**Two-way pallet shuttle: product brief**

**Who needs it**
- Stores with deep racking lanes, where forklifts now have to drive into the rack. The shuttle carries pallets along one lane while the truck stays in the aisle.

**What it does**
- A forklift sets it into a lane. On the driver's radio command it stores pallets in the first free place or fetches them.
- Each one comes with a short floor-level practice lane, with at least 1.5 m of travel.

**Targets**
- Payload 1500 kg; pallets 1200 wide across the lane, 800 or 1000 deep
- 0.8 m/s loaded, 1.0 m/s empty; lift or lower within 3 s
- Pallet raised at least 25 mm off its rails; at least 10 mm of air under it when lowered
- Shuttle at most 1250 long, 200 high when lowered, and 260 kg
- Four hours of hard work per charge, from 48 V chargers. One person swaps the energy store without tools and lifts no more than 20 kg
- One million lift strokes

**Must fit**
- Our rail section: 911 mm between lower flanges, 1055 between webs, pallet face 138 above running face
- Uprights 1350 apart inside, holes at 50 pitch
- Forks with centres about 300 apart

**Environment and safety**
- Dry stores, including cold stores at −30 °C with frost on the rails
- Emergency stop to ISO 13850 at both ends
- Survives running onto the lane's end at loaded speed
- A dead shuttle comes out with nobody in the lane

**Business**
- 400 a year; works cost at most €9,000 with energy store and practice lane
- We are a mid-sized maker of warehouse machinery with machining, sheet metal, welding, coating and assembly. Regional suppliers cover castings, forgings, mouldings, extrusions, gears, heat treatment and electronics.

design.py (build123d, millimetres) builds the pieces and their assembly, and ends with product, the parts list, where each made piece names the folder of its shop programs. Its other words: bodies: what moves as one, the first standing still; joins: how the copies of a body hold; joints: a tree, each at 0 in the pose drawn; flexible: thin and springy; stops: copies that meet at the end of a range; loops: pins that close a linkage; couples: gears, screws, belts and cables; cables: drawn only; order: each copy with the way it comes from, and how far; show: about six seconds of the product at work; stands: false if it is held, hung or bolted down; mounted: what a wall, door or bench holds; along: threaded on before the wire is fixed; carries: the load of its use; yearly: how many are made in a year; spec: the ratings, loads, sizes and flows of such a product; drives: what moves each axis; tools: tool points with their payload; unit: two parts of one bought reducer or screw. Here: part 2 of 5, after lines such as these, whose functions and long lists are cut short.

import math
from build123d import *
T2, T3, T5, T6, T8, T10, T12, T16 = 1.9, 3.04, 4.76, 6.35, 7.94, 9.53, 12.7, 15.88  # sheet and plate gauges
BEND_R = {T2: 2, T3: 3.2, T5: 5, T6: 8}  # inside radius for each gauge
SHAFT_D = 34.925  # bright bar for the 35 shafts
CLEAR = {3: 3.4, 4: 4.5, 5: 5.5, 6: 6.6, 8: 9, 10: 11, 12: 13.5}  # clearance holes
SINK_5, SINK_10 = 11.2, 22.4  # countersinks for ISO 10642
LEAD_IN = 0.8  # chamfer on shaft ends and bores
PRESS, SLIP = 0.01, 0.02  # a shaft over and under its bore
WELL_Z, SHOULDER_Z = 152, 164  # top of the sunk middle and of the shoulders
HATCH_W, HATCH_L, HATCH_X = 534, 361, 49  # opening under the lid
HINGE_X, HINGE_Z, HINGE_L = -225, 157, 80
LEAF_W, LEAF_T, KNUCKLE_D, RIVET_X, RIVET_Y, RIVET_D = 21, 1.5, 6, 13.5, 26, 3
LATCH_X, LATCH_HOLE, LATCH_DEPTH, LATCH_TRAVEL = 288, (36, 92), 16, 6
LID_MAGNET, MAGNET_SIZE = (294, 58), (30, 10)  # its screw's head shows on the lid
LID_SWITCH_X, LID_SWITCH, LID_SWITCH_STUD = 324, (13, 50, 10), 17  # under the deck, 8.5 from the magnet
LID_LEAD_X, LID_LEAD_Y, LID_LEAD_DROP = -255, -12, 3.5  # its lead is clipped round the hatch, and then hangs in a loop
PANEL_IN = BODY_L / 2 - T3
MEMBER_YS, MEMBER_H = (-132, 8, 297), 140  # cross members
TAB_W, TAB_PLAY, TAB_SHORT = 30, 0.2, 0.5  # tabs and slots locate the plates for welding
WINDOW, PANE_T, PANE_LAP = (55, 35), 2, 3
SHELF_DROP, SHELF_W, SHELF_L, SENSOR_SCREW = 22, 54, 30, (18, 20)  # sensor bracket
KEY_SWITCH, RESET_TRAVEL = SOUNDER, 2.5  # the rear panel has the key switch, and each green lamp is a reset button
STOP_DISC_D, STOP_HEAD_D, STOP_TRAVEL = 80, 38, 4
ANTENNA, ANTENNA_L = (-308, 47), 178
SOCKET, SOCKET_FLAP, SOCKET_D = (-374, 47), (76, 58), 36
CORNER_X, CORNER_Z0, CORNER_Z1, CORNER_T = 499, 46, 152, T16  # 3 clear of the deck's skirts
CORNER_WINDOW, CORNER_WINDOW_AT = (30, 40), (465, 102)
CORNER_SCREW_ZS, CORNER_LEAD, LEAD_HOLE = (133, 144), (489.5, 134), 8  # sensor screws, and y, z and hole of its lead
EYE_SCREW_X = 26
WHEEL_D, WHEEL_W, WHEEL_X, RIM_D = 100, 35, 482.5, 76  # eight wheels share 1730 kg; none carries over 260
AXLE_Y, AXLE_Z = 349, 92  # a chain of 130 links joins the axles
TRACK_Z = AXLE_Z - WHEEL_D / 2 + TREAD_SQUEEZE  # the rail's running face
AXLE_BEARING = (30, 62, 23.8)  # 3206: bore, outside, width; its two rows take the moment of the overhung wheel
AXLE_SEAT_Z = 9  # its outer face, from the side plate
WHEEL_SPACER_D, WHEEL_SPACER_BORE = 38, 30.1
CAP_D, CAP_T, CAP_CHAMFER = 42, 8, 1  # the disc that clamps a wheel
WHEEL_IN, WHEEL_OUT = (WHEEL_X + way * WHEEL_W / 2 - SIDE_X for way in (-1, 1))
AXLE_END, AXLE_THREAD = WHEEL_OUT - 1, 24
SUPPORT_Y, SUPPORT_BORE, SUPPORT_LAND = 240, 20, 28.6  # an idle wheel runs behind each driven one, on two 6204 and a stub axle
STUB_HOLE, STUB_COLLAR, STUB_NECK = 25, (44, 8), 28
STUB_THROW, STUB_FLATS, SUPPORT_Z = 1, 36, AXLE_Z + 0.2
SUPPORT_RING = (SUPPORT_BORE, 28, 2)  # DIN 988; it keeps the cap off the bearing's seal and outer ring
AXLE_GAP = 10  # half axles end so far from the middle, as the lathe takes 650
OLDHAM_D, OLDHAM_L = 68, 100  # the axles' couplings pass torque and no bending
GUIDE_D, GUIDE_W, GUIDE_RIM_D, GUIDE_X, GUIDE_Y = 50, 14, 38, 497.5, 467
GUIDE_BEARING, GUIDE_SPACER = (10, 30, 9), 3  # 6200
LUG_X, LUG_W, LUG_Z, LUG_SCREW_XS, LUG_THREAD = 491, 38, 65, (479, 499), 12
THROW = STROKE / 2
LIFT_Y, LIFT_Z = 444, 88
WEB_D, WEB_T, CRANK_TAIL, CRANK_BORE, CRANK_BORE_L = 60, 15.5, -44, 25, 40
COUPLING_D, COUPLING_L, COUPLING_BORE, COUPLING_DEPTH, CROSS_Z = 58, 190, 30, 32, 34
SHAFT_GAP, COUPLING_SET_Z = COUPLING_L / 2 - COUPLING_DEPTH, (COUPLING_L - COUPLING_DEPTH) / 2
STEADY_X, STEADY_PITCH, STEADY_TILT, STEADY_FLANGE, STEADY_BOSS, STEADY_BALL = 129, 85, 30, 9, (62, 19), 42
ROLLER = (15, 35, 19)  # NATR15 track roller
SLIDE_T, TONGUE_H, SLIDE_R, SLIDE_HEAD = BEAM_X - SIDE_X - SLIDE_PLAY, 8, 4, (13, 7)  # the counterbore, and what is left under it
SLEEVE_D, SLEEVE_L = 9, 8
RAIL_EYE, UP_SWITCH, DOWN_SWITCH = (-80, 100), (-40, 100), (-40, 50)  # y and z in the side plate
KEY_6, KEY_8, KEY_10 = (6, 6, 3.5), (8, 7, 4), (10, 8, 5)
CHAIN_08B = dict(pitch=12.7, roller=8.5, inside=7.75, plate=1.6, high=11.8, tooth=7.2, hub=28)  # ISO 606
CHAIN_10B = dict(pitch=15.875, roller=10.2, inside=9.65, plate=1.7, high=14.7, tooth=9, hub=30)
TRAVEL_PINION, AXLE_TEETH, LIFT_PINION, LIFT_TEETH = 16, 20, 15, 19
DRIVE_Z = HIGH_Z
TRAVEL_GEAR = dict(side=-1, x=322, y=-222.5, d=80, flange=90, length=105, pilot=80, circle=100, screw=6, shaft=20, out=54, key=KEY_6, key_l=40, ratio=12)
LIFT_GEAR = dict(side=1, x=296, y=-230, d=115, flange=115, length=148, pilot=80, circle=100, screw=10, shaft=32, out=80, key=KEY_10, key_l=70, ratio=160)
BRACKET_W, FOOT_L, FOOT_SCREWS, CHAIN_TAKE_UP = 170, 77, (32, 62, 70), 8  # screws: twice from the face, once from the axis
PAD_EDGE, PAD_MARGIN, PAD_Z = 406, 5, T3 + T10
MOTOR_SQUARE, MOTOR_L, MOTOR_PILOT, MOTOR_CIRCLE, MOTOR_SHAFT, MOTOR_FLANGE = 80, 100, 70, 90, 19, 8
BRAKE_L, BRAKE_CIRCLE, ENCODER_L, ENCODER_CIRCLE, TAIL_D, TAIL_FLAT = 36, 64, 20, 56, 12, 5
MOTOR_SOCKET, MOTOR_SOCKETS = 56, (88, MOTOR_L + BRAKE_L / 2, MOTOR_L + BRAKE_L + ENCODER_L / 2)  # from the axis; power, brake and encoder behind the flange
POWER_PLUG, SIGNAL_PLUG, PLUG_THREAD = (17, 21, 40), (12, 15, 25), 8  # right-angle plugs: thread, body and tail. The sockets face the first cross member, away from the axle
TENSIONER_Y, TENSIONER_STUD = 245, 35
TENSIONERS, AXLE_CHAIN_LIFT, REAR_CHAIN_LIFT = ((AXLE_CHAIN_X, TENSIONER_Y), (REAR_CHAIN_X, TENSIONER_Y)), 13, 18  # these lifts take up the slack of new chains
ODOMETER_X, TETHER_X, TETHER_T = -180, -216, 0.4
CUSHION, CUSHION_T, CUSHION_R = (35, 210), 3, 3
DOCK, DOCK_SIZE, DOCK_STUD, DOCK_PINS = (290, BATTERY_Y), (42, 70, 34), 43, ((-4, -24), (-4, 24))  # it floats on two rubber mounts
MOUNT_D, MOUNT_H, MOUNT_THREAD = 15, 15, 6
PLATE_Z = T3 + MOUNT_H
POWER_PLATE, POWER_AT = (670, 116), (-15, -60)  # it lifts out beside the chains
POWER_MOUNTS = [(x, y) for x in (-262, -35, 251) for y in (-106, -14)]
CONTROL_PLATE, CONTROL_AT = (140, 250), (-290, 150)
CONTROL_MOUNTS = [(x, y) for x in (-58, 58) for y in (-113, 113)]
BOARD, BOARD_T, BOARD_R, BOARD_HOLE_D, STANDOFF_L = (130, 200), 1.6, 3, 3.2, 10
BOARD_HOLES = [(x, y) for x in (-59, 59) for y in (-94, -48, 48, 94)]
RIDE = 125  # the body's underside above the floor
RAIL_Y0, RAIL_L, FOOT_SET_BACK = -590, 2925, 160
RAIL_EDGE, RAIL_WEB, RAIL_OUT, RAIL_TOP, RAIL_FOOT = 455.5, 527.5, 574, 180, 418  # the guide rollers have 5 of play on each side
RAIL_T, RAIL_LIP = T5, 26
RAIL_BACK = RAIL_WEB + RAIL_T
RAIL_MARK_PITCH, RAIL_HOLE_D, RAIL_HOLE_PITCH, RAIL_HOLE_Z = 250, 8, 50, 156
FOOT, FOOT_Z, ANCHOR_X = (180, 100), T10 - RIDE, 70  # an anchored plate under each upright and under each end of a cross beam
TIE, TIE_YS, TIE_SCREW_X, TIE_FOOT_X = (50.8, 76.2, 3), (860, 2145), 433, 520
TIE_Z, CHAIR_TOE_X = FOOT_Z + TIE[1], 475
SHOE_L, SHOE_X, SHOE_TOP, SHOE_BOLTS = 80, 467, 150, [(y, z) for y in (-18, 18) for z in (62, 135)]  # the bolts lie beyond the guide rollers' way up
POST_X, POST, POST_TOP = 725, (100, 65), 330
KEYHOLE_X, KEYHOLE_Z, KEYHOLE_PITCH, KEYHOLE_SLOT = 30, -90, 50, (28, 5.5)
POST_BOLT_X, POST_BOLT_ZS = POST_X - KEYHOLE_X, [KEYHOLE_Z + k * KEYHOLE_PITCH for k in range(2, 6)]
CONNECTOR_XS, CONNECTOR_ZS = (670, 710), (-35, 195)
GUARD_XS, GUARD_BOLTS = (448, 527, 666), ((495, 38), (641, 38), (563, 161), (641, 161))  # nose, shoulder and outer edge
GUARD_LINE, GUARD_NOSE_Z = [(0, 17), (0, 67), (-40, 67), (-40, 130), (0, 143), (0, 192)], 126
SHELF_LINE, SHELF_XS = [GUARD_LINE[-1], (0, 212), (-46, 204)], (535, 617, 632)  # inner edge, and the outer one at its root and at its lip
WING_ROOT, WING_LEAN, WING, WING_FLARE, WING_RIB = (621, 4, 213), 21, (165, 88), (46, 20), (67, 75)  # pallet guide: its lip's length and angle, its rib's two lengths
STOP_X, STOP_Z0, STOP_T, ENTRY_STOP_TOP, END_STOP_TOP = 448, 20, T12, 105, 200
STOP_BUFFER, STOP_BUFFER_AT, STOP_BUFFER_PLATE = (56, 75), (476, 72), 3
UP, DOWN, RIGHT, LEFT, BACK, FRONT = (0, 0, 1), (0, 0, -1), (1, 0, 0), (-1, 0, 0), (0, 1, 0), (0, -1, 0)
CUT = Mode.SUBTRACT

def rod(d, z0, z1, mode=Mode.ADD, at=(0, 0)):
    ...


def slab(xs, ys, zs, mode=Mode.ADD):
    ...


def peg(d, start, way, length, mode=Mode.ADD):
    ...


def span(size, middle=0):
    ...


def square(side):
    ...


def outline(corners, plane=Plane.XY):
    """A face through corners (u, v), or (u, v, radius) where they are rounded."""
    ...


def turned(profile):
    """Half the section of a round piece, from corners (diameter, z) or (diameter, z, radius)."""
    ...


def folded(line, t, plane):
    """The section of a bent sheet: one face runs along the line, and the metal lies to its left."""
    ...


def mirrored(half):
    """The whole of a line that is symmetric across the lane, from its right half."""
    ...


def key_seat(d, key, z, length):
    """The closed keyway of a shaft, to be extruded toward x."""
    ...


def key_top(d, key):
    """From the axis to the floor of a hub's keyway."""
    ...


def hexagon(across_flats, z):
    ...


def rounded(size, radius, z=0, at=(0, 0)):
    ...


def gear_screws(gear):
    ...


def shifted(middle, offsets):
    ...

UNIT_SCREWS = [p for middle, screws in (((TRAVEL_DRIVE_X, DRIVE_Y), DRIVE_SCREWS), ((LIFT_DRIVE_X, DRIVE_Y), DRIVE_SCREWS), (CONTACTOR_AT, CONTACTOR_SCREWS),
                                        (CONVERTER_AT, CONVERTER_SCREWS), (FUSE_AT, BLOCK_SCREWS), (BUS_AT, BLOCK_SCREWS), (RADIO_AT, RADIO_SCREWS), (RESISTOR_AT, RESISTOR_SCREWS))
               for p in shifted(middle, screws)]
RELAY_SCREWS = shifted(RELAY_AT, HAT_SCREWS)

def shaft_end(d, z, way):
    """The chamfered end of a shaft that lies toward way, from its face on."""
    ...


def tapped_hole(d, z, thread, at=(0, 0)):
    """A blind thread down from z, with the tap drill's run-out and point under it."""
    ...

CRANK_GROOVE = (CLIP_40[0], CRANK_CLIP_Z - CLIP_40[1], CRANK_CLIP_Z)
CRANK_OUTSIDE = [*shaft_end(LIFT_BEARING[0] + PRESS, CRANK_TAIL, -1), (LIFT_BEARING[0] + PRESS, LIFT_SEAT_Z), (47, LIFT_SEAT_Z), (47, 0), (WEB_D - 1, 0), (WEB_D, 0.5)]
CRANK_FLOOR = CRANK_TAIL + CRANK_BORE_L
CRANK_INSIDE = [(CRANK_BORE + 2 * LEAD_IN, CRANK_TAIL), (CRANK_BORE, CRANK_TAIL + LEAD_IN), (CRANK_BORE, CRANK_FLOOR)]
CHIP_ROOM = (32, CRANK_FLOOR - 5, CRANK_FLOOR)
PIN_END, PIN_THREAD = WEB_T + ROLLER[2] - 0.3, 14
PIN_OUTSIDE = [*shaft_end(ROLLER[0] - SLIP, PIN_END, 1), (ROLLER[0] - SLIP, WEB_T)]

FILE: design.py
def make_crank():
    """Hollow journal, web and pin in one piece; the pin lies opposite the keyway."""
    pin_axis = Axis((-THROW, 0, 0), UP)
    with BuildPart() as crank:
        revolve(turned([*CRANK_OUTSIDE, (WEB_D, WEB_T), (0, WEB_T), (0, CRANK_FLOOR), *CRANK_INSIDE[::-1]]))
        d, z0, z1 = CRANK_GROOVE
        revolve(turned([(d, z0), (WEB_D, z0), (WEB_D, z1), (d, z1)]), mode=CUT)
        rod(*CHIP_ROOM, CUT)
        slab((0, key_top(CRANK_BORE, KEY_8)), span(KEY_8[0]), (CRANK_TAIL, CHIP_ROOM[1]), CUT)
        revolve(Pos(-THROW, 0) * turned([(0, PIN_END), *PIN_OUTSIDE, (0, WEB_T)]), pin_axis)
        revolve(tapped_hole(6, PIN_END, PIN_THREAD, (-THROW, 0)), pin_axis, mode=CUT)
    return crank.part


STUB_START, STUB_END, STUB_SPIGOT = TAB_SHORT - T8, AXLE_END + SUPPORT_RING[2], STUB_HOLE - TAB_PLAY
STUB_OUTER = [*shaft_end(SUPPORT_BORE - SLIP, STUB_END, 1), (SUPPORT_BORE - SLIP, WHEEL_IN), (STUB_NECK, WHEEL_IN), (STUB_NECK, STUB_COLLAR[1] + 3),
              (STUB_NECK + 6, STUB_COLLAR[1]), STUB_COLLAR]


def make_stub_axle():
    """Carries an idle wheel on an eccentric spigot; a cap and screw inside the body draw its collar onto the side plate, and keep the setting."""
    spigot_axis = Axis((STUB_THROW, 0, 0), UP)
    with BuildPart() as stub:
        revolve(turned([(0, STUB_END), *STUB_OUTER, (STUB_COLLAR[0], 0), (0, 0)]))
        slab(span(STUB_FLATS), span(2 * STUB_COLLAR[0]), (0, STUB_END), Mode.INTERSECT)
        revolve(Pos(STUB_THROW, 0) * turned([(0, STUB_START), *shaft_end(STUB_SPIGOT, STUB_START, -1), (STUB_SPIGOT, 0), (0, 0)]), spigot_axis)
        revolve(tapped_hole(10, STUB_END, AXLE_THREAD), mode=CUT)
        revolve(Rot(180, 0, 0) * tapped_hole(10, -STUB_START, AXLE_THREAD, (STUB_THROW, 0)), spigot_axis, mode=CUT)
    return stub.part


WHEEL_SPACER_L = WHEEL_IN - AXLE_SEAT_Z
WHEEL_SPACER_INSIDE = [(WHEEL_SPACER_BORE + 2 * LEAD_IN, WHEEL_SPACER_L), (WHEEL_SPACER_BORE, WHEEL_SPACER_L - LEAD_IN), (WHEEL_SPACER_BORE, LEAD_IN), (WHEEL_SPACER_BORE + 2 * LEAD_IN, 0)]


def make_wheel_spacer():
    """Passes the wheel screw's force from the hub to the bearing's inner ring."""
    with BuildPart() as spacer:
        revolve(turned([*WHEEL_SPACER_INSIDE, (WHEEL_SPACER_D, 0), (WHEEL_SPACER_D, WHEEL_SPACER_L)]))
    return spacer.part


def tyre(rim_d, d, width, edge):
    """Polyurethane tread on its hub."""
    with BuildPart() as tread:
        revolve(turned([(rim_d, -width / 2), (d, -width / 2, edge), (d, width / 2, edge), (rim_d, width / 2)]))
    return tread.part


def make_guide_tyre():
    return tyre(GUIDE_RIM_D, GUIDE_D, GUIDE_W, 2.5)


def make_wheel_cap():
    with BuildPart() as cap:
        rod(CAP_D, 0, CAP_T)
        chamfer(cap.edges().sort_by(Axis.Z)[-1], CAP_CHAMFER)
        with Locations((0, 0, CAP_T)):
            CounterSinkHole(CLEAR[10] / 2, SINK_10 / 2, counter_sink_angle=90)
    return cap.part


GUIDE_LIP, GUIDE_SEAT = (GUIDE_W - GUIDE_BEARING[2]) / 2, GUIDE_BEARING[1] - 2 * PRESS
GUIDE_BORE = [(GUIDE_SEAT + 2 * LEAD_IN, -GUIDE_W / 2), (GUIDE_SEAT, LEAD_IN - GUIDE_W / 2), (GUIDE_SEAT, GUIDE_W / 2 - GUIDE_LIP),
              (GUIDE_BEARING[1] - 4, GUIDE_W / 2 - GUIDE_LIP), (GUIDE_BEARING[1] - 4, GUIDE_W / 2)]


def make_guide_hub():
    """Its rim is knurled, and its lip lies on the bearing's outer ring."""
    with BuildPart() as hub:
        revolve(turned([*GUIDE_BORE, (GUIDE_RIM_D, GUIDE_W / 2), (GUIDE_RIM_D, -GUIDE_W / 2)]))
    return hub.part


LUG_BACK = PANEL_IN - CORNER_T - GUIDE_Y


def make_guide_lug():
    """Screwed to the back of a corner plate, at y = 0; turned over, it serves the other hand."""
    x0, x1 = span(LUG_W, LUG_X - GUIDE_X)
    with BuildPart() as lug:
        extrude(outline([(x0, 0), (x1, 0, 3), (x1, LUG_BACK + 12, 10), (x0 + 12, LUG_BACK + 12, 8), (x0, LUG_BACK - 6, 8)]), T12 / 2, both=True)
        with Locations((0, LUG_BACK)):
            Hole(10 / 2)
        for x in LUG_SCREW_XS:
            revolve(Rot(90, 0, 0) * tapped_hole(5, 0, LUG_THREAD, (x - GUIDE_X, 0)), Axis((x - GUIDE_X, 0, 0), BACK), mode=CUT)
    return lug.part


SPACER_D, SPACER_BORE = 15, 10.2


def make_guide_spacer():
    with BuildPart() as spacer:
        rod(SPACER_D, 0, GUIDE_SPACER)
        Hole(SPACER_BORE / 2)
    return spacer.part


def gear_bracket(gear):
    """Angle with slots in its foot, by which the chain is tensioned; its outer face lies at x = 0 and its sole at z = 0."""
    axis_z, cheek = DRIVE_Z - PAD_Z, gear["flange"] / 2 + 1
    top, waist = axis_z + cheek, T6 + BEND_R[T6] + 14
    with BuildPart() as bracket:
        extrude(folded([(-FOOT_L, 0), (0, 0), (0, waist)], T6, Plane.XZ), BRACKET_W / 2, both=True)
        extrude(outline(mirrored([(BRACKET_W / 2, waist), (cheek, top, 20)]), Plane.YZ), T6, dir=LEFT)
        with BuildSketch(Plane.YZ):
            with Locations((0, axis_z)):
                Circle(gear["pilot"] / 2 + 0.15)
                with Locations(gear_screws(gear)):
                    Circle(CLEAR[gear["screw"]] / 2)
        extrude(amount=-T6, mode=CUT)
        with BuildSketch():
            with Locations([(-back, way * FOOT_SCREWS[2]) for back in FOOT_SCREWS[:2] for way in (-1, 1)]):
                SlotCenterToCenter(CHAIN_TAKE_UP, CLEAR[8], rotation=90)
        extrude(amount=T6, mode=CUT)
    return bracket.part


def make_travel_bracket():
    return gear_bracket(TRAVEL_GEAR)


def make_lift_bracket():
    return gear_bracket(LIFT_GEAR)


# ================================================================ carriers of the electrics
def make_power_plate():
    with BuildPart() as plate:
        extrude(rounded(POWER_PLATE, 6, 0, POWER_AT), T2)
        with Locations(POWER_MOUNTS):
            Hole(CLEAR[4] / 2)
        with Locations(UNIT_SCREWS + RELAY_SCREWS):  # for clinch nuts
            Hole(5.4 / 2)
    return plate.part


def make_control_plate():
    with BuildPart() as plate:
        extrude(rounded(CONTROL_PLATE, 6), T2)
        with Locations(CONTROL_MOUNTS):
            Hole(CLEAR[4] / 2)
        with Locations(BOARD_HOLES):
            Hole(4.2 / 2)
    return plate.part


def make_control_board():
    with BuildPart() as board:
        extrude(rounded(BOARD, BOARD_R), BOARD_T)
        with Locations(BOARD_HOLES):
            Hole(BOARD_HOLE_D / 2)
    return board.part


def make_cushion():
    """Rubber under, beside and over the battery."""
    with BuildPart() as cushion:
        extrude(rounded(CUSHION, CUSHION_R), CUSHION_T)
    return cushion.part


# ================================================================ the lane
RAIL_MID = RAIL_Y0 + RAIL_L / 2
RAIL_TIE_YS = sorted({way * (y - RAIL_MID) for y in TIE_YS for way in (-1, 1)})


def make_rail():
    """Stepped rail: pallets stand on its upper flange, and the wheels run on the lower one. Its S355 is the cold-forming MC grade."""
    line = [(RAIL_OUT, RAIL_TOP - RAIL_LIP), (RAIL_OUT, RAIL_TOP), (RAIL_WEB, RAIL_TOP), (RAIL_WEB, TRACK_Z), (RAIL_EDGE, TRACK_Z), (RAIL_EDGE, TIE_Z + RAIL_T), (RAIL_FOOT, TIE_Z + RAIL_T)]
    heel, knee = RAIL_L / 2 - FOOT_SET_BACK, TIE_Z + RAIL_T + BEND_R[RAIL_T] + 3
    run_out = [(heel, -RIDE), (heel, knee), (RAIL_L / 2 - SHOE_L, STOP_Z0, 60), (RAIL_L, STOP_Z0), (RAIL_L, -RIDE)]
    with BuildPart() as rail:
        extrude(folded(line, RAIL_T, Plane.XZ), RAIL_L / 2, both=True)
        for way in (-1, 1):  # the foot runs out into a lip, which stiffens the running flange up to its end
            extrude(outline([(way * y, *rest) for y, *rest in run_out], Plane.YZ), RAIL_EDGE + RAIL_T + 1, dir=RIGHT, mode=CUT)
        with BuildSketch(Plane.YZ.offset(RAIL_WEB)):
            with Locations((0, RAIL_EYE[1])):  # marks that the side sensors count
                with GridLocations(RAIL_MARK_PITCH, 1, RAIL_L // RAIL_MARK_PITCH, 1):
                    Circle(18 / 2)
            with Locations((0, RAIL_HOLE_Z)):
                with GridLocations(RAIL_HOLE_PITCH, 1, (RAIL_L - 2 * SHOE_L) // RAIL_HOLE_PITCH, 1):
                    Circle(RAIL_HOLE_D / 2)
            with Locations(mirrored(shifted(((RAIL_L - SHOE_L) / 2, 0), SHOE_BOLTS))):
                Circle(CLEAR[10] / 2)
        extrude(amount=RAIL_T, mode=CUT)
        for y in RAIL_TIE_YS:
            peg(CLEAR[8], (TIE_SCREW_X, y, TIE_Z), UP, RAIL_T, CUT)
    return rail.part


TIE_L = 2 * RAIL_OUT


def make_tie():
    """Cross beam under the rails."""
    wall = TIE[2]
    with BuildPart() as tie:
        with BuildSketch(Plane.YZ):
            RectangleRounded(*TIE[:2], 2 * wall)
            RectangleRounded(TIE[0] - 2 * wall, TIE[1] - 2 * wall, wall, mode=CUT)
        extrude(amount=TIE_L / 2, both=True)
    return tie.part


def make_rail_chair():
    """Two of them stand on a foot plate, one on each side of a cross beam, and bear both flanges of a rail."""
    play, corner = 1, BEND_R[RAIL_T] + 1
    nose, back, edge = RAIL_EDGE + RAIL_T + play, RAIL_BACK + play, RAIL_OUT - RAIL_T - play
    with BuildPart() as chair:
        extrude(outline([(nose, TIE_Z), (CHAIR_TOE_X, FOOT_Z), (edge, FOOT_Z), (edge, RAIL_TOP - RAIL_T, corner), (back, RAIL_TOP - RAIL_T, corner), (back, TRACK_Z - RAIL_T, corner),
                         (nose, TRACK_Z - RAIL_T, corner)], Plane.XZ), T6 / 2, both=True)
    return chair.part


def make_foot_plate():
    with BuildPart() as foot:
        extrude(rounded(FOOT, 6), T10)
        with Locations((-ANCHOR_X, 0), (ANCHOR_X, 0)):
            Hole(CLEAR[12] / 2)
    return foot.part


def make_post():
    """The foot of an upright, with its face at y = 0; the bolts sit in the eyes of its keyholes."""
    length, width = KEYHOLE_SLOT
    with BuildPart() as post:
        extrude(folded(mirrored([(POST[0] / 2, 0), (POST[0] / 2, POST[1])]), T3, Plane.XY.offset(FOOT_Z)), POST_TOP - FOOT_Z, dir=UP)
        with BuildSketch(Plane.XZ):
            for way in (-1, 1):
                with Locations([(way * KEYHOLE_X, z) for z in range(KEYHOLE_Z, POST_TOP - length - 10, KEYHOLE_PITCH)]):
                    Circle(CLEAR[10] / 2)
                    with Locations((way * 1.5, (length - width) / 2)):
                        SlotOverall(length, width, rotation=90)
        extrude(amount=-T3, mode=CUT)
    return post.part


def make_rail_shoe():
    """Angle that is welded to a stop; the rail's running flange lies on it, and its web is bolted to it."""
    seat = TRACK_Z - RAIL_T
    with BuildPart() as shoe:
        extrude(folded([(RAIL_BACK, SHOE_TOP), (RAIL_BACK, seat), (SHOE_X, seat)], T6, Plane.XZ), SHOE_L / 2, both=True)
        for y, z in SHOE_BOLTS:
            peg(CLEAR[10], (RAIL_BACK, y, z), RIGHT, T6, CUT)
    return shoe.part


def make_right_entry():
    """Entry stop, which hangs the rail's end on the upright; its back lies at y = 0."""
    (x0, x1), (z0, z1), web, top = CONNECTOR_XS, CONNECTOR_ZS, GUARD_XS[1], RAIL_TOP - 2
    with BuildPart() as entry:
        extrude(outline([(STOP_X, STOP_Z0, 8), (x0, STOP_Z0, 8), (x0, z0, 4), (x1, z0, 4), (x1, z1, 4), (x0, z1, 4), (x0, top, 6), (web, top, 4), (web, ENTRY_STOP_TOP, 8),
                         (STOP_X, ENTRY_STOP_TOP, 8)], Plane.XZ), STOP_T, dir=FRONT)
        for x, z in [*GUARD_BOLTS, STOP_BUFFER_AT]:
            peg(10, (x, 0, z), FRONT, STOP_T, CUT)
        for z in POST_BOLT_ZS:
            peg(CLEAR[10], (POST_BOLT_X, 0, z), FRONT, STOP_T, CUT)
    return entry.part


def make_left_entry():
    return mirror(make_right_entry(), Plane.YZ)


def make_right_guard():
    """Hat section that shields the entry from the forks, with a shelf that is turned down; its flanges lie on y = 0."""
    (nose, shoulder, edge), (inner, root, lip), (_, knee, tip) = GUARD_XS, SHELF_XS, SHELF_LINE
    slope = Vector(0, tip[0] - knee[0], tip[1] - knee[1])
    shelf = Plane((0, *knee), x_dir=RIGHT, z_dir=Vector(RIGHT).cross(slope))
    with BuildPart() as guard:
        extrude(folded(GUARD_LINE, T3, Plane.YZ.offset(shoulder)), edge - shoulder, dir=RIGHT)
        extrude(folded([*GUARD_LINE[:3], (GUARD_LINE[2][0], GUARD_NOSE_Z)], T3, Plane.YZ.offset(nose)), shoulder - nose, dir=RIGHT)
        extrude(folded(SHELF_LINE, T3, Plane.YZ.offset(inner)), root - inner, dir=RIGHT)
        extrude(outline([(root, 8), (root + 3, 8), (lip, slope.length), (root, slope.length)], shelf), T3, dir=shelf.z_dir)
        for x, z in GUARD_BOLTS:
            peg(CLEAR[10], (x, 0, z), FRONT, T3, CUT)
    return guard.part


def make_left_guard():
    return mirror(make_right_guard(), Plane.YZ)


WING_PLANE = Plane(WING_ROOT).rotated((0, WING_LEAN, 0))


def make_right_wing():
    """Leaning guide that centres a pallet. Its flared lip runs on down as a rib, which is welded to the guard's face at y = 0."""
    (length, high), (lip, flare) = WING, WING_FLARE
    across, along = math.sin(math.radians(flare)), math.cos(math.radians(flare))
    rib = Plane(WING_ROOT, x_dir=WING_PLANE.x_dir * across + Vector(FRONT) * along, z_dir=WING_PLANE.x_dir * along + Vector(BACK) * across)
    heel = (WING_ROOT[1] + T5 * across) / along
    with BuildPart() as wing:
        extrude(folded([(0, length), (0, 0), (lip * across, -lip * along)], T5, WING_PLANE), high, dir=WING_PLANE.z_dir)
        extrude(outline([(heel, 0), (lip, 0), (lip, WING_RIB[1]), (heel, WING_RIB[0])], rib), T5, dir=rib.z_dir)
    return wing.part


def make_left_wing():
    return mirror(make_right_wing(), Plane.YZ)


def make_end_stop():
    """Closes the far end of a rail; turned round, it serves the other hand."""
    with BuildPart() as stop:
        extrude(outline([(STOP_X, STOP_Z0, 8), (RAIL_OUT, STOP_Z0, 8), (RAIL_OUT, END_STOP_TOP, 8), (STOP_X, END_STOP_TOP, 8)], Plane.XZ), STOP_T / 2, both=True)
        peg(10, (STOP_BUFFER_AT[0], -STOP_T / 2, STOP_BUFFER_AT[1]), BACK, STOP_T, CUT)
    return stop.part


def make_stop_buffer():
    """Bought cellular body, which gives three quarters of its length."""
    with BuildPart() as body:
        rod(STOP_BUFFER[0], STOP_BUFFER_PLATE, STOP_BUFFER[1])
        fillet(body.edges().sort_by(Axis.Z)[-1], 8)
    return body.part


def make_stop_buffer_plate():
    """Its bonded plate and stud."""
    with BuildPart() as plate:
        rod(STOP_BUFFER[0], 0, STOP_BUFFER_PLATE)
        rod(10, -12, 0)
    return plate.part


def make_anchor():
    with BuildPart() as anchor:
        rod(12, 0, T10 + 18)
        rod(24, T10, T10 + 2.5)
        extrude(hexagon(NUT_SIZE[12], T10 + 2.5), 10.8)
    return anchor.part


# ================================================================ bought fasteners, to their standards
KEY_SIZE = {4: 3, 5: 4, 6: 5, 8: 6, 10: 8}
NUT_SIZE = {4: 7, 5: 8, 6: 10, 8: 13, 10: 16, 12: 18}


def cap_screw(d, length):
    with BuildPart() as screw:
        rod(d, -length, 0)
        rod({4: 7, 5: 8.5, 6: 10, 8: 13, 10: 16}[d], 0, d)
        extrude(hexagon(KEY_SIZE[d], d), -0.55 * d, mode=CUT)
    return screw.part


def hex_bolt(d, length):
    with BuildPart() as bolt:
        rod(d, -length, 0)
        extrude(hexagon(NUT_SIZE[d], 0), 0.66 * d)
    return bolt.part


def sunk_screw(d, length):
    with BuildPart() as screw:
        revolve(turned([(0, 0), (2.24 * d, 0), (d, -0.62 * d), (d, -length), (0, -length)]))
        extrude(hexagon(0.6 * d, 0), -0.44 * d, mode=CUT)
    return screw.part


def button_screw(d, length):
    head, high = {4: 7.6, 5: 9.5, 6: 10.5, 10: 17.5}[d], 0.55 * d
    with BuildPart() as screw:
        revolve(turned([(0, high), (0.8 * d, high), (head - 1, 0.4 * high), (head, 0.15 * high), (head, 0), (d, 0), (d, -length), (0, -length)]))
        extrude(hexagon({4: 2.5, 5: 3, 6: 4, 10: 6}[d], high), -0.35 * d, mode=CUT)
    return screw.part


def pan_screw(d, length):
    head, high = {3: (5.6, 2.4), 4: (8, 3.1)}[d]
    with BuildPart() as screw:
        revolve(turned([(0, high), (0.6 * head, high), (head, 0.45 * high), (head, 0), (d, 0), (d, -length), (0, -length)]))
        for size in ((0.9 * d, 0.2 * d), (0.2 * d, 0.9 * d)):
            slab(span(size[0]), span(size[1]), (0.4 * high, high), CUT)
    return screw.part


def make_thumb_screw():
    with BuildPart() as screw:
        rod(6, -12, 0)
        rod(24, 0, 5)
        chamfer(screw.edges().sort_by(Axis.Z)[-1], 0.5)
    return screw.part


def set_screw(d, length):
    with BuildPart() as screw:
        rod(d, -length, 0)
        extrude(hexagon(d / 2, 0), -d / 2, mode=CUT)
    return screw.part


def nut(d, high, across_flats=None):
    with BuildPart() as body:
        extrude(hexagon(across_flats or NUT_SIZE[d], 0), high)
        rod(d, 0, high, CUT)
    return body.part


def ring(bore, d, high):
    with BuildPart() as body:
        rod(d, 0, high)
        if bore:
            rod(bore, 0, high, CUT)
    return body.part


def rivet(grip):
    head, high = 1.75 * RIVET_D, 0.6 * RIVET_D
    with BuildPart() as body:
        revolve(turned([(0, high), (0.6 * head, 0.7 * high), (head, 0), (RIVET_D, 0), (RIVET_D, -grip), (head, -grip), (0.6 * head, -grip - 0.7 * high), (0, -grip - high)]))
    return body.part


def clinch_nut(d, shank, body_d, high):
    with BuildPart() as body:
        revolve(turned([(d, -0.9), (shank, -0.9), (shank, 0), (body_d, 0), (body_d, high), (d, high)]))
    return body.part


def lock_nut(d, high):
    """With a nylon ring in its crown."""
    with BuildPart() as body:
        extrude(hexagon(NUT_SIZE[d], 0), 0.8 * d)
        rod(NUT_SIZE[d] - 0.2, 0.8 * d, high)
        rod(d, 0, high, CUT)
    return body.part


def make_rubber_mount():
    with BuildPart() as mount:
        rod(MOUNT_D, 0, MOUNT_H)
        rod(4, 0, MOUNT_THREAD, CUT)
        rod(4, MOUNT_H - MOUNT_THREAD, MOUNT_H, CUT)
    return mount.part


def make_slide_sleeve():
    """Flanged sleeve that takes a screw's force off the plastic."""
    with BuildPart() as sleeve:
        rod(SLEEVE_D, 0, SLEEVE_L)
        rod(SLIDE_HEAD[0] - 0.5, SLIDE_HEAD[1], SLEEVE_L)
        Hole(CLEAR[6] / 2)
    return sleeve.part


def parallel_key(key, length):
    """It stands on the floor of its keyway, and lies along x."""
    with BuildPart() as body:
        with BuildSketch():
            SlotOverall(length, key[0])
        extrude(amount=key[1])
    return body.part


def circlip(bore, d, t):
    with BuildPart() as clip:
        rod(d, 0, t)
        rod(bore, 0, t, CUT)
        slab((0, d), span(6), (0, t), CUT)
    return clip.part


# ================================================================ bought bearings and transmission
RING_R = 0.6


def inner_ring(bearing):
    bore, d, width = bearing
    land = bore + 0.32 * (d - bore)
    with BuildPart() as inner:
        revolve(turned([(bore, 0, RING_R), (land, 0), (land, width), (bore, width, RING_R)]))
    return inner.part


def outer_ring(bearing):
    """With the balls and the two seals."""
    bore, d, width = bearing
    lip, land = bore + 0.32 * (d - bore) + 0.2, d - 0.3 * (d - bore)
    with BuildPart() as outer:
        revolve(turned([(lip, 0.4), (land, 0.4), (land, 0), (d, 0, RING_R), (d, width, RING_R), (land, width), (land, width - 0.4), (lip, width - 0.4)]))
    return outer.part


def make_roller_race():
    """Inner ring of a track roller, with its two side washers."""
    bore, _, width = ROLLER
    with BuildPart() as race:
        revolve(turned([(bore, 0, RING_R), (27, 0), (27, 2), (20, 2), (20, width - 2), (27, width - 2), (27, width), (bore, width, RING_R)]))
    return race.part


def make_roller():
    _, d, width = ROLLER
    with BuildPart() as roller:
        revolve(turned([(27.2, 0.5), (d, 0.5), (d, width - 0.5), (27.2, width - 0.5), (27.2, width - 2.1), (20.1, width - 2.1), (20.1, 2.1), (27.2, 2.1)]))
    return roller.part


def clamp_screw(head, y, zs):
    """The slit of a clamping hub, and the head of the screw that draws it shut."""
    slab(span(2), (0, 2 * y), zs, CUT)
    peg(head + 1, (4, y, sum(zs) / 2), RIGHT, 2 * y, CUT)
    peg(head, (4, y, sum(zs) / 2), RIGHT, head / 2)


def make_coupling():
    """Double universal joint: two keyed hubs, a middle piece, and a cross between the forks at each end of it."""
    cheek, cross, reach, radius = 13, 15, 19, COUPLING_D / 2
    with BuildPart() as joint:
        rod(COUPLING_D, *span(COUPLING_L))
        chamfer(joint.edges().filter_by(GeomType.CIRCLE), 1.5)
        for way in (-1, 1):
            bore = (way * SHAFT_GAP, way * COUPLING_L / 2)
            rod(COUPLING_BORE, way * (SHAFT_GAP - 3), bore[1], CUT)
            slab((0, key_top(COUPLING_BORE, KEY_8)), span(KEY_8[0]), bore, CUT)
            peg(6, (0, 0, way * COUPLING_SET_Z), RIGHT, radius, CUT)
            for u, v in square(2):
                slab((u * cheek, u * radius), (v * cheek, v * radius), span(2 * reach, way * CROSS_Z), CUT)
            for u in (-1, 1):
                slab((u * cross, u * radius), span(2 * cheek), (way * (CROSS_Z - reach), way * (CROSS_Z - cheek)), CUT)
                slab(span(2 * cheek), (u * cross, u * radius), (way * (CROSS_Z + cheek), way * (CROSS_Z + reach)), CUT)
    return joint.part


def make_steady_bearing():
    """Two-bolt flange with the ball-seated outer ring, standing on z = 0."""
    tip, waist = STEADY_PITCH / 2 + 25, STEADY_BOSS[0] / 2 + 9
    with BuildPart() as unit:
        extrude(outline([(tip, 0, 13), (0, waist, 30), (-tip, 0, 13), (0, -waist, 30)]), STEADY_FLANGE, dir=UP)
        rod(STEADY_BOSS[0], 0, STEADY_BOSS[1])
        revolve(turned([(0, 0), (STEADY_BALL - 3, 0), (STEADY_BALL - 3, 6), (STEADY_BALL + 0.2, 6), (STEADY_BALL + 0.2, 13), (STEADY_BALL - 3, 13),
                        (STEADY_BALL - 3, STEADY_BOSS[1]), (0, STEADY_BOSS[1])]), mode=CUT)
        with Locations((-STEADY_PITCH / 2, 0), (STEADY_PITCH / 2, 0)):
            Hole(CLEAR[10] / 2)
    return unit.part


def make_steady_race():
    """Its inner ring, with the slit collar that grips the shaft."""
    collar = (STEADY_BOSS[1] + 1, STEADY_BOSS[1] + 10)
    with BuildPart() as race:
        rod(STEADY_BALL - 3.2, 2, collar[0])
        rod(STEADY_BALL, 6.1, 12.9)
        rod(50, *collar)
        rod(COUPLING_BORE - SLIP, 0, collar[1], CUT)
        clamp_screw(5.5, 20, collar)
    return race.part


def make_axle_coupling():
    """Oldham coupling: two keyed clamp hubs, and the disc that slides between them."""
    with BuildPart() as coupling:
        rod(OLDHAM_D - 2, *span(2 * AXLE_GAP))
        rod(SHAFT_D + 4, *span(2 * AXLE_GAP), CUT)
        for zs in ((-OLDHAM_L / 2, -AXLE_GAP), (AXLE_GAP, OLDHAM_L / 2)):
            rod(OLDHAM_D, *zs)
            rod(SHAFT_D, *zs, CUT)
            slab((0, key_top(SHAFT_D, KEY_10)), span(KEY_10[0]), zs, CUT)
            clamp_screw(13, 25.5, zs)
    return coupling.part


def wheel_centre(bore):
    """The iron centre of a bought wheel, dished on both sides."""
    side = [(bore, WHEEL_W / 2), (52, WHEEL_W / 2), (55, 9), (66, 9), (69, WHEEL_W / 2), (RIM_D, WHEEL_W / 2)]
    with BuildPart() as centre:
        revolve(turned(side + [(d, -z) for d, z in side[::-1]]))
    return centre.part

def make_wheel_hub():
    with BuildPart() as hub:
        add(wheel_centre(AXLE_BEARING[0]))
        slab((0, key_top(AXLE_BEARING[0], KEY_8)), span(KEY_8[0]), span(WHEEL_W), CUT)
    return hub.part


def make_support_hub():
    """With the outer rings and balls of its two bearings."""
    with BuildPart() as hub:
        add(wheel_centre(SUPPORT_LAND + 0.2))
        rod(34.2, *span(6.2), CUT)
    return hub.part


def make_support_race():
    """The two inner rings, and the sleeve between them."""
    with BuildPart() as race:
        rod(SUPPORT_LAND, *span(WHEEL_W))
        rod(34, *span(6))
        rod(SUPPORT_BORE, *span(WHEEL_W), CUT)
    return race.part


def pitch_radius(chain, teeth):
    return chain["pitch"] / 2 / math.sin(math.pi / teeth)


def set_screw_z(chain):
    return chain["hub"] - chain["tooth"] / 2 - 8


def hub_d(chain, teeth):
    return round(2 * pitch_radius(chain, teeth) - chain["high"] - 7)


def first_gap(teeth):
    """Degrees from the keyway: the lift pinions have a tooth over it and all others a gap, which sets the cranks in phase."""
    return 180 / teeth * (teeth == LIFT_PINION)


def sprocket(chain, teeth, bore, key):
    """Its teeth lie about z = 0."""
    radius, seat, half = pitch_radius(chain, teeth), chain["roller"] / 2 + 0.1, chain["tooth"] / 2
    with BuildPart() as wheel:
        with BuildSketch():
            Circle(radius + 0.7 * seat)
            with PolarLocations(radius, teeth, first_gap(teeth)):
                Circle(seat, mode=CUT)
                Polygon((-0.35 * seat, -0.94 * seat), (1.5 * seat, -1.62 * seat), (1.5 * seat, 1.62 * seat), (-0.35 * seat, 0.94 * seat), align=None, mode=CUT)
        extrude(amount=half, both=True)
        rod(hub_d(chain, teeth), half, chain["hub"] - half)
        rod(bore, -half, chain["hub"], CUT)
        slab((0, key_top(bore, key)), span(key[0]), (-half, chain["hub"]), CUT)
        peg(6, (0, 0, set_screw_z(chain)), RIGHT, radius, CUT)
    return wheel.part


def crest(chain, wheels, lift):
    """The height of the lower run's pins over a tensioner that lifts it so far."""
    (y0, z0), (y1, z1) = ((y, z - pitch_radius(chain, teeth)) for y, z, teeth in wheels)
    return z0 + (z1 - z0) * (TENSIONER_Y - y0) / (y1 - y0) + lift


def chain_pins(chain, wheels, lift=0):
    """The pins of a chain round two sprockets (y, z, teeth), counted from the first one's middle."""
    centres = [Vector(y - wheels[0][0], z - wheels[0][1]) for y, z, _ in wheels]
    radii = [pitch_radius(chain, teeth) for *_, teeth in wheels]
    wraps = []
    for k, (*_, teeth) in enumerate(wheels):
        away = centres[k] - centres[1 - k]
        half_wrap = math.pi / 2 + math.asin((radii[k] - radii[1 - k]) / away.length)
        gaps = [math.radians(90 + first_gap(teeth) + 360 * n / teeth) for n in range(teeth)]
        off = {a: (a - math.atan2(away.Y, away.X) + math.pi) % (2 * math.pi) - math.pi for a in gaps}
        wraps.append([centres[k] + Vector(math.cos(a), math.sin(a)) * radii[k] for a in sorted(gaps, key=off.get) if abs(off[a]) < half_wrap + math.pi / teeth])
    runs = [(wraps[0][-1], wraps[1][0]), (wraps[1][-1], wraps[0][0])]
    links = [round((b - a).length / chain["pitch"]) for a, b in runs]
    links[1] += (sum(links) + sum(map(len, wraps))) % 2
    over = [Vector(TENSIONER_Y - wheels[0][0], crest(chain, wheels, lift) - wheels[0][1])] if lift else []
    ways = Wire.make_polygon([runs[0][0], *over, runs[0][1]], close=False), Wire.make_polygon(runs[1], close=False)
    return [p for wrap, way, n in zip(wraps, ways, links) for p in wrap + [way @ (i / n) for i in range(1, n)]]


def roller_chain(chain, wheels, lift=0):
    pins, half, plate = chain_pins(chain, wheels, lift), chain["inside"] / 2, chain["plate"]
    links = list(zip(pins, pins[1:] + pins[:1]))
    with BuildPart() as loop:
        with BuildSketch():
            with Locations(pins):
                Circle(chain["roller"] / 2)
        extrude(amount=half, both=True)
        for layer in (0, 1):  # inner and outer plates
            with BuildSketch(Plane.XY.offset(half + layer * plate), Plane.XY.offset(-half - (layer + 1) * plate)):
                with Locations([Location((a + b) / 2, (0, 0, math.degrees(math.atan2((b - a).Y, (b - a).X)))) for a, b in links[layer::2]]):
                    SlotCenterToCenter(chain["pitch"], chain["high"] * (0.9 - 0.06 * layer))
            extrude(amount=plate)
    return loop.part


TRAVEL_WHEELS = ((TRAVEL_GEAR["y"], DRIVE_Z, TRAVEL_PINION), (-AXLE_Y, AXLE_Z, AXLE_TEETH))
AXLE_WHEELS = ((-AXLE_Y, AXLE_Z, AXLE_TEETH), (AXLE_Y, AXLE_Z, AXLE_TEETH))
FRONT_WHEELS, REAR_WHEELS = (((LIFT_GEAR["y"], DRIVE_Z, LIFT_PINION), (y, LIFT_Z, LIFT_TEETH)) for y in (-LIFT_Y, LIFT_Y))


def tensioner(chain, wheels, lift):
    """Foot and shoe under the lower run of a long chain."""
    top = crest(chain, wheels, lift) - chain["high"] / 2 - T3
    with BuildPart() as shoe:
        extrude(rounded((14, 2 * TENSIONER_STUD + 14), 4), 3)
        extrude(outline([(-22, 3), (22, 3), (22, top - 7, 2), (0, top + 1.5, 22), (-22, top - 7, 2)], Plane.YZ), 7, both=True)
        with Locations((0, -TENSIONER_STUD), (0, TENSIONER_STUD)):
            Hole(CLEAR[4] / 2)
    return shoe.part


def make_axle_tensioner():
    """This chain pulls both ways, so its shoe is clamped in the slot of a mast."""
    with BuildPart() as unit:
        add(tensioner(CHAIN_08B, AXLE_WHEELS, AXLE_CHAIN_LIFT))
        slab((7, 10), span(24), (0, 44))
        slab((10, 16), span(24), (0, 90))
        slab((10, 16), span(CLEAR[6]), (38, 82), CUT)
        with BuildSketch(Plane.YZ.offset(16)):
            with Locations((0, 38)):
                RegularPolygon(NUT_SIZE[6] / 2, 6, major_radius=False)
        extrude(amount=4)
    return unit.part


def make_lift_tensioner():
    """Its shoe is sprung, as the lower run of the lift is always the slack one."""
    return tensioner(CHAIN_10B, REAR_WHEELS, REAR_CHAIN_LIFT)


def motor_screws():
    return square(MOTOR_CIRCLE / math.sqrt(2))


def gearbox_case(gear):
    """Ring gear and motor adapter, behind the mounting face at z = 0."""
    length, d = gear["length"], gear["d"]
    with BuildPart() as case:
        rod(d, 24 - length, 0)
        extrude(rounded((MOTOR_SQUARE, MOTOR_SQUARE), 6, -length), 24)
        if gear["flange"] > d:
            extrude(rounded((gear["flange"], gear["flange"]), 6), -20)
        rod(gear["pilot"], 0, 4)
        for stage in range(1, 4):
            revolve(turned([(d - 1.5, -stage * length / 5), (d + 1, -stage * length / 5), (d + 1, -stage * length / 5 - 1), (d - 1.5, -stage * length / 5 - 1)]), mode=CUT)
        rod(gear["shaft"] + 0.1, -24, 4, CUT)
        rod(d - 18, 42 - length, -24, CUT)
        rod(40.1, -length, 42 - length, CUT)
        rod(MOTOR_PILOT, -length, 3.5 - length, CUT)
        for p in gear_screws(gear):
            rod(gear["screw"], -20, 0, CUT, p)
        for p in motor_screws():
            rod(6, -length, 16 - length, CUT, p)
    return case.part


def gearbox_output(gear):
    """Output shaft with its key, and the planet carriers."""
    key = gear["key"]
    with BuildPart() as output:
        rod(gear["shaft"], -24.1, gear["out"])
        rod(gear["d"] - 20, 48 - gear["length"], -24.1)
        extrude(key_seat(gear["shaft"], key, gear["out"] - 3 - gear["key_l"] / 2, gear["key_l"]), key[1])
    return output.part


def make_sun_shaft():
    """Input of a gearbox: a clamping hub for the motor's shaft, and the first sun gear."""
    with BuildPart() as sun:
        rod(40, 4, 42)
        rod(14, 42, 47.5)
        rod(MOTOR_SHAFT, 4, 36, CUT)
        clamp_screw(8, 14.5, (4, 20))
    return sun.part


def on_circle(d, count, start=0):
    return [(d / 2 * math.cos(a), d / 2 * math.sin(a)) for a in (math.radians(start + 360 * k / count) for k in range(count))]


BRAKE_SCREWS, ENCODER_SCREWS = on_circle(BRAKE_CIRCLE, 3, 60), on_circle(ENCODER_CIRCLE, 2, 90)


def make_motor_stator():
    """Servo motor behind its flange at z = 0; its socket points along x."""
    with BuildPart() as stator:
        extrude(rounded((MOTOR_SQUARE, MOTOR_SQUARE), 6), -MOTOR_FLANGE)
        with BuildSketch(Plane.XY.offset(-MOTOR_L)):
            Rectangle(MOTOR_SQUARE, MOTOR_SQUARE)
            Rectangle(MOTOR_SQUARE - 3, MOTOR_SQUARE - 3, rotation=45, mode=Mode.INTERSECT)
        extrude(amount=MOTOR_L - MOTOR_FLANGE)
        rod(MOTOR_PILOT, 0, 3)
        peg(POWER_PLUG[0], (0, 0, -MOTOR_SOCKETS[0]), RIGHT, MOTOR_SOCKET)
        rod(45, 14 - MOTOR_L, -14, CUT)
        rod(MOTOR_SHAFT + 0.1, -14, 3, CUT)
        rod(TAIL_D + 0.1, -MOTOR_L, 14 - MOTOR_L, CUT)
        for p in motor_screws():
            rod(CLEAR[6], -MOTOR_FLANGE, 0, CUT, p)
        for p in BRAKE_SCREWS:
            rod(4, -MOTOR_L, 12 - MOTOR_L, CUT, p)
    return stator.part


def make_motor_rotor():
    with BuildPart() as rotor:
        rod(MOTOR_SHAFT, -14.1, 35)
        rod(44, 14.1 - MOTOR_L, -14.1)
        rod(TAIL_D, 5 - MOTOR_L - BRAKE_L - ENCODER_L, 14.1 - MOTOR_L)
        slab((TAIL_FLAT, TAIL_D), span(TAIL_D), (-MOTOR_L - BRAKE_L - ENCODER_L, -MOTOR_L - 1), CUT)
    return rotor.part


def tail_disc(d, t):
    """The turning part of a brake or an encoder, on the flat of the motor's tail."""
    with BuildPart() as disc:
        rod(d, 0, t)
        rod(TAIL_D, 0, t, CUT)
        slab((TAIL_FLAT, TAIL_D), span(TAIL_D), (0, t))
    return disc.part


def make_brake():
    """Spring-applied brake, behind its face at z = 0."""
    with BuildPart() as brake:
        rod(76, -BRAKE_L, 0)
        peg(SIGNAL_PLUG[0], (0, 0, -BRAKE_L / 2), RIGHT, MOTOR_SOCKET)
        rod(54, -11, -4, CUT)
        rod(TAIL_D + 1, -BRAKE_L, 0, CUT)
        for p in BRAKE_SCREWS:
            rod(CLEAR[4], -BRAKE_L, 0, CUT, p)
            rod(8, -BRAKE_L, 5 - BRAKE_L, CUT, p)
        for p in ENCODER_SCREWS:
            rod(3, -BRAKE_L, 8 - BRAKE_L, CUT, p)
    return brake.part


def make_encoder():
    with BuildPart() as encoder:
        rod(46, -ENCODER_L, 0)
        extrude(rounded((16, ENCODER_CIRCLE + 10), 5), -3)
        peg(SIGNAL_PLUG[0], (0, 0, -ENCODER_L / 2), RIGHT, MOTOR_SOCKET)
        rod(36, -12, -6, CUT)
        rod(TAIL_D + 0.2, 4 - ENCODER_L, 0, CUT)
        for p in ENCODER_SCREWS:
            rod(CLEAR[3], -3, 0, CUT, p)
    return encoder.part


def angle_plug(thread, d, tail):
    """Its ring screws onto a socket that ends at z = 0, and its tail points along x."""
    with BuildPart() as plug:
        rod(d, -PLUG_THREAD, d)
        fillet(plug.edges().sort_by(Axis.Z)[-1], 2)
        peg(d - 4, (0, 0, d / 2), RIGHT, tail)
        rod(thread, -PLUG_THREAD, 0, CUT)
    return plug.part


TETHER_FOOT, TETHER_Z = AXLE_Y - MEMBER_YS[2] - T5 / 2, ODOMETER_X - TETHER_X


def make_odometer():
    """Hollow-shaft encoder, which rides on the axle; x points to the cross member."""
    with BuildPart() as body:
        rod(80, -15, 15)
        peg(10, (26, -8, 15), UP, 8)
        rod(50.2, -15, 15, CUT)
    return body.part


def make_odometer_tether():
    """Stepped spring strip with a slot: it keeps the encoder from turning, and lets it follow the axle."""
    t, knee, step = TETHER_T, 41, 25
    with BuildPart() as tether:
        extrude(outline([(33, 15), (knee, 15), (knee, step), (TETHER_FOOT, step), (TETHER_FOOT, TETHER_Z + 10), (TETHER_FOOT - t, TETHER_Z + 10), (TETHER_FOOT - t, step + t),
                         (knee - t, step + t), (knee - t, 15 + t), (33, 15 + t)], Plane.XZ), 10, both=True)
        with BuildSketch(Plane.YZ.offset(TETHER_FOOT)):
            with Locations((0, TETHER_Z)):
                SlotCenterToCenter(5, CLEAR[5], rotation=90)
        extrude(amount=-t, mode=CUT)
    return tether.part


def make_odometer_hub():
    with BuildPart() as hub:
        rod(50, -24, 15)
        rod(56, -24, -15.2)
        rod(SHAFT_D, -24, 15, CUT)
        clamp_screw(5.5, 22.5, (-24, -15.2))
    return hub.part


# ================================================================ bought fittings of the end panels; z points out of the panel
def lamp_body(front):
    """A 22 mm panel fitting: its front, its thread and the body that takes its lead."""
    with BuildPart() as lamp:
        revolve(turned([*front, (22, 0), (22, -16), (18, -16), (18, -39), (0, -39)]))
    return lamp.part


def make_lamp():
    return lamp_body([(0, 7), (23, 7, 3), (23, 3), (28.5, 3, 1), (28.5, 0)])


def make_sounder():
    with BuildPart() as sounder:
        add(lamp_body([(0, 7), (28, 7, 2), (28, 0)]))
        with BuildSketch(Plane.XY.offset(7)):  # three sectors of slots
            for d, cut in ((22, Mode.ADD), (19, CUT), (15.5, Mode.ADD), (12.5, CUT), (9, Mode.ADD), (6, CUT)):
                Circle(d / 2, mode=cut)
            with PolarLocations(0, 3, -90):
                Polygon((0, 0), (14, -6), (14, 6), align=None, mode=CUT)
        extrude(amount=-3, mode=CUT)
    return sounder.part


def make_green_lamp():
    """Body of a lit push button."""
    return lamp_body([(0, -12), (18.2, -12), (18.2, -2), (14.2, -2), (14.2, 3 - RESET_TRAVEL), (23.2, 3 - RESET_TRAVEL), (23.2, 3), (28.5, 3, 1), (28.5, 0)])


def make_reset_button():
    with BuildPart() as lens:
        revolve(turned([(0, 7), (23, 7, 3), (23, 3), (14, 3), (14, -2), (18, -2), (18, -6), (0, -6)]))
    return lens.part


def make_key_switch():
    """A quadrant in it stops the barrel at off and at on."""
    with BuildPart() as switch:
        add(lamp_body([(0, -8.1), (18.2, -8.1), (18.2, -2), (14.2, -2), (14.2, 7), (28, 7, 2), (28, 0)]))
        slab((0, 7), (-7, 0), (-8.1, -5.1))
    return switch.part


def make_key_barrel():
    """With the key in it."""
    with BuildPart() as barrel:
        rod(18, -8, -2.1)
        slab(span(18), (-9, 0), (-8, -5), CUT)
        rod(14, -2.1, 7)
        extrude(outline(mirrored([(3, 7), (3, 11), (9, 13, 3), (9, 27, 5)]), Plane.YZ), 1, both=True)
    return barrel.part


DISC_T, COLLAR_H = 0.3, 13


def make_stop_collar():
    with BuildPart() as collar:
        revolve(turned([(14.2, COLLAR_H), (27, COLLAR_H), (29, DISC_T), (22, DISC_T), (22, -16), (18.2, -16), (18.2, -2), (14.2, -2)]))
    return collar.part


def make_stop_head():
    under = COLLAR_H + STOP_TRAVEL
    with BuildPart() as head:
        revolve(turned([(0, under + 14), (22, under + 13), (STOP_HEAD_D, under + 9, 4), (STOP_HEAD_D, under), (14, under), (14, -2), (18, -2), (18, -8), (0, -8)]))
    return head.part


def make_stop_contacts():
    """Two normally closed contacts on the nut that draws the button tight."""
    with BuildPart() as block:
        extrude(rounded((30, 36), 3), 34)
        rod(22, 0, 15, CUT)
    return block.part


def make_antenna_jack():
    with BuildPart() as jack:
        extrude(hexagon(9, 0), 2)
        rod(6, -12, 9)
    return jack.part


ELBOW_Z = 18


def make_antenna_elbow():
    with BuildPart() as elbow:
        extrude(hexagon(9, 2), 9)
        rod(7, 11, ELBOW_Z)
        with Locations((0, 0, ELBOW_Z)):
            Box(10, 10, 10)
        peg(9, (0, 0, ELBOW_Z), RIGHT, 8)
        rod(6, 2, 9.5, CUT)
    return elbow.part


def make_antenna_whip():
    with BuildPart() as whip:
        revolve(turned([(0, 8), (13, 8, 1), (13, 34), (7, 75), (6, ANTENNA_L, 2), (0, ANTENNA_L)]))
    return whip.part


SOCKET_T, FLAP_PIN = 8, (37, 11)


def make_socket():
    """Charging inlet, with the lugs of its flap."""
    with BuildPart() as socket:
        extrude(rounded([size - 4 for size in SOCKET_FLAP], 8), SOCKET_T)
        rod(SOCKET_D, -32, 0)
        slab(span(38), (20, FLAP_PIN[0] + 6), (0, 4))
        for x in (-19, 13):
            slab((x, x + 6), (FLAP_PIN[0] - 6, FLAP_PIN[0] + 6), (4, FLAP_PIN[1] + 5))
        rod(SOCKET_D - 8, -14, SOCKET_T, CUT)
        for p in on_circle(14, 3):
            rod(4, -14, 2, at=p)
    return socket.part


def make_socket_flap():
    with BuildPart() as flap:
        extrude(rounded(SOCKET_FLAP, 10, SOCKET_T), 14)
        fillet(flap.edges().group_by(Axis.Z)[-1], 6)
        rod(30, SOCKET_T + 13, SOCKET_T + 14, CUT)
        slab(span(25), (20, FLAP_PIN[0]), (SOCKET_T, SOCKET_T + 6))
        peg(9, (-13, *FLAP_PIN), RIGHT, 26)
        slab(span(34), (-SOCKET_FLAP[1] / 2 - 5, -20), (SOCKET_T + 3, SOCKET_T + 8))
    return flap.part


SENSOR_LEAD = (36, -20)  # y and z from the window's middle


def make_window_sensor():
    """Optical distance sensor; the window's middle lies at the origin."""
    with BuildPart() as sensor:
        slab(span(50), (PANE_T, 32), (-SHELF_DROP, 16))
        peg(8, (0, *SENSOR_LEAD), UP, 12)
        slab(span(8), (30, SENSOR_LEAD[0]), (SENSOR_LEAD[1] + 2, SENSOR_LEAD[1] + 12))
        for x in (-13, 13):
            peg(16, (x, PANE_T, 0), BACK, 1.5, CUT)
        for x, y in mirrored([SENSOR_SCREW]):
            peg(4, (x, y, -SHELF_DROP), UP, 9, CUT)
    return sensor.part


EYE_H, EYE_LEAD_X = 28, -24


def make_pallet_sensor():
    """Looks up through the deck; it hangs under z = 0."""
    with BuildPart() as sensor:
        extrude(rounded((62, 15), 3), -EYE_H)
        for x in (-9, 9):
            rod(10, -1, 0, CUT, (x, 0))
        for x in (-EYE_SCREW_X, EYE_SCREW_X):
            rod(3, -8, 0, CUT, (x, 0))
    return sensor.part


CORNER_SENSOR_W, CORNER_SENSOR_T = 18, 9.5


def make_corner_sensor():
    """Flat optical sensor, with the bracket's back at y = 0."""
    with BuildPart() as sensor:
        slab(span(CORNER_SENSOR_W), (PANE_T, CORNER_SENSOR_T), (CORNER_WINDOW_AT[1] - 16, CORNER_Z1 - 2))
        slab(span(CORNER_SENSOR_W), (0, PANE_T), (CORNER_SCREW_ZS[0] - 5, CORNER_Z1 - 2))
        for z in (-8, 9):
            peg(12, (0, PANE_T, CORNER_WINDOW_AT[1] + z), BACK, 1, CUT)
        for z in CORNER_SCREW_ZS:
            peg(5, (0, 0, z), BACK, CORNER_SENSOR_T, CUT)
    return sensor.part


# ================================================================ bought fittings of the lid
def hinge_leaf(side, z, knuckles):
    """One leaf of a torque hinge about the y axis, lying on z."""
    step = HINGE_L / 5
    with BuildPart() as leaf:
        slab((side * (KNUCKLE_D / 2 + 0.3), side * LEAF_W), span(HINGE_L), (z, z + LEAF_T))
        for k in knuckles:
            y = (k - 2.5) * step + 0.1
            peg(KNUCKLE_D, (0, y, 0), BACK, step - 0.2)
            slab((side * 1.8, side * KNUCKLE_D), (y, y + step - 0.2), (z, z + LEAF_T))
            slab((side * 1.8, side * KNUCKLE_D / 2), (y, y + step - 0.2), (z, -1))
        peg(3 + 0.1 * (side > 0), (0, -HINGE_L / 2, 0), BACK, HINGE_L, CUT if side > 0 else Mode.ADD)
        for y in (-RIVET_Y, 0, RIVET_Y):
            rod(RIVET_D + 0.2, z, z + LEAF_T, CUT, (side * RIVET_X, y))
    return leaf.part


def make_deck_leaf():
    return hinge_leaf(-1, WELL_Z - HINGE_Z, (0, 2, 4))


def make_lid_leaf():
    return hinge_leaf(1, WELL_Z + T2 - HINGE_Z, (1, 3))


LATCH_WELL, BOLT_W, BOLT_ZS = (32, 80), 30, (-T2 - T3 - 8.2, -T2 - T3 - 0.7)
BOLT_LAP, BOLT_RAMP, FINGER_LIP = 4.5, 6, 4  # the ramp is longer than the lap, so that the lid snaps shut


def make_latch_frame():
    """Flush latch that snaps into the lid from below; the lid's top lies at z = 0."""
    collar = [size - 0.4 for size in LATCH_HOLE]
    with BuildPart() as frame:
        extrude(rounded(collar, 3, 1.5), -LATCH_DEPTH - 1.5)
        extrude(rounded([size + 6 for size in LATCH_HOLE], 3, -T2), -1.5)  # flange and barbs
        extrude(outline(mirrored([(LATCH_HOLE[1] / 2 + 0.8, 0), (collar[1] / 2 - 0.3, 1.5)]), Plane.YZ), 6, both=True)
        slab(span(LATCH_WELL[0]), span(LATCH_WELL[1]), (2 - LATCH_DEPTH, 2), CUT)
        slab((0, LATCH_HOLE[0]), span(BOLT_W + 0.4), (BOLT_ZS[0] - 0.2, BOLT_ZS[1] + 0.2), CUT)
    return frame.part


def make_latch_slide():
    """Finger well with a lip to lift by, and the bolt, which catches under the edge of the hatch."""
    edge, tip = LATCH_WELL[0] / 2, HATCH_X + HATCH_W / 2 - LATCH_X + BOLT_LAP
    wall = LATCH_TRAVEL - edge + 1.5
    with BuildPart() as slide:
        slab((LATCH_TRAVEL - edge, edge), span(LATCH_WELL[1] - 0.4), (2.2 - LATCH_DEPTH, 0.5))
        slab((wall, edge - 1.5), span(LATCH_WELL[1] - 5), (4 - LATCH_DEPTH, -1.5), CUT)
        slab((wall + FINGER_LIP, edge - 1.5), span(LATCH_WELL[1] - 5), (-1.5, 1), CUT)
        extrude(outline([(edge, BOLT_ZS[0]), (tip - BOLT_RAMP, BOLT_ZS[0]), (tip, BOLT_ZS[1] - 0.5), (tip, BOLT_ZS[1]), (edge, BOLT_ZS[1])], Plane.XZ), BOLT_W / 2, both=True)
    return slide.part


def make_lid_magnet():
    """Hangs under z = 0."""
    with BuildPart() as magnet:
        rod(MAGNET_SIZE[0], -MAGNET_SIZE[1], 0)
        rod(4, -8, 0, CUT)
    return magnet.part


def make_lid_switch():
    """Hangs under z = 0 on two studs."""
    with BuildPart() as switch:
        extrude(rounded(LID_SWITCH, 2), -LID_SWITCH[2])
        with Locations((0, -LID_SWITCH_STUD), (0, LID_SWITCH_STUD)):
            Hole(CLEAR[4] / 2)
    return switch.part


def make_lead_clip():
    """Self-adhesive; it hangs under z = 0, and the lead runs along x."""
    with BuildPart() as holder:
        slab(span(19), span(19), (-1, 0))
        slab(span(8), span(7), (-2 * LID_LEAD_DROP, 0))
        peg(4.6, (-4, 0, -LID_LEAD_DROP), RIGHT, 8, CUT)
    return holder.part


# ================================================================ bought electrics
DOCK_GAP = 1  # the pack stands on its cushions, and not on the connector
DOCK_TOP = PLATE_Z + DOCK_SIZE[2]
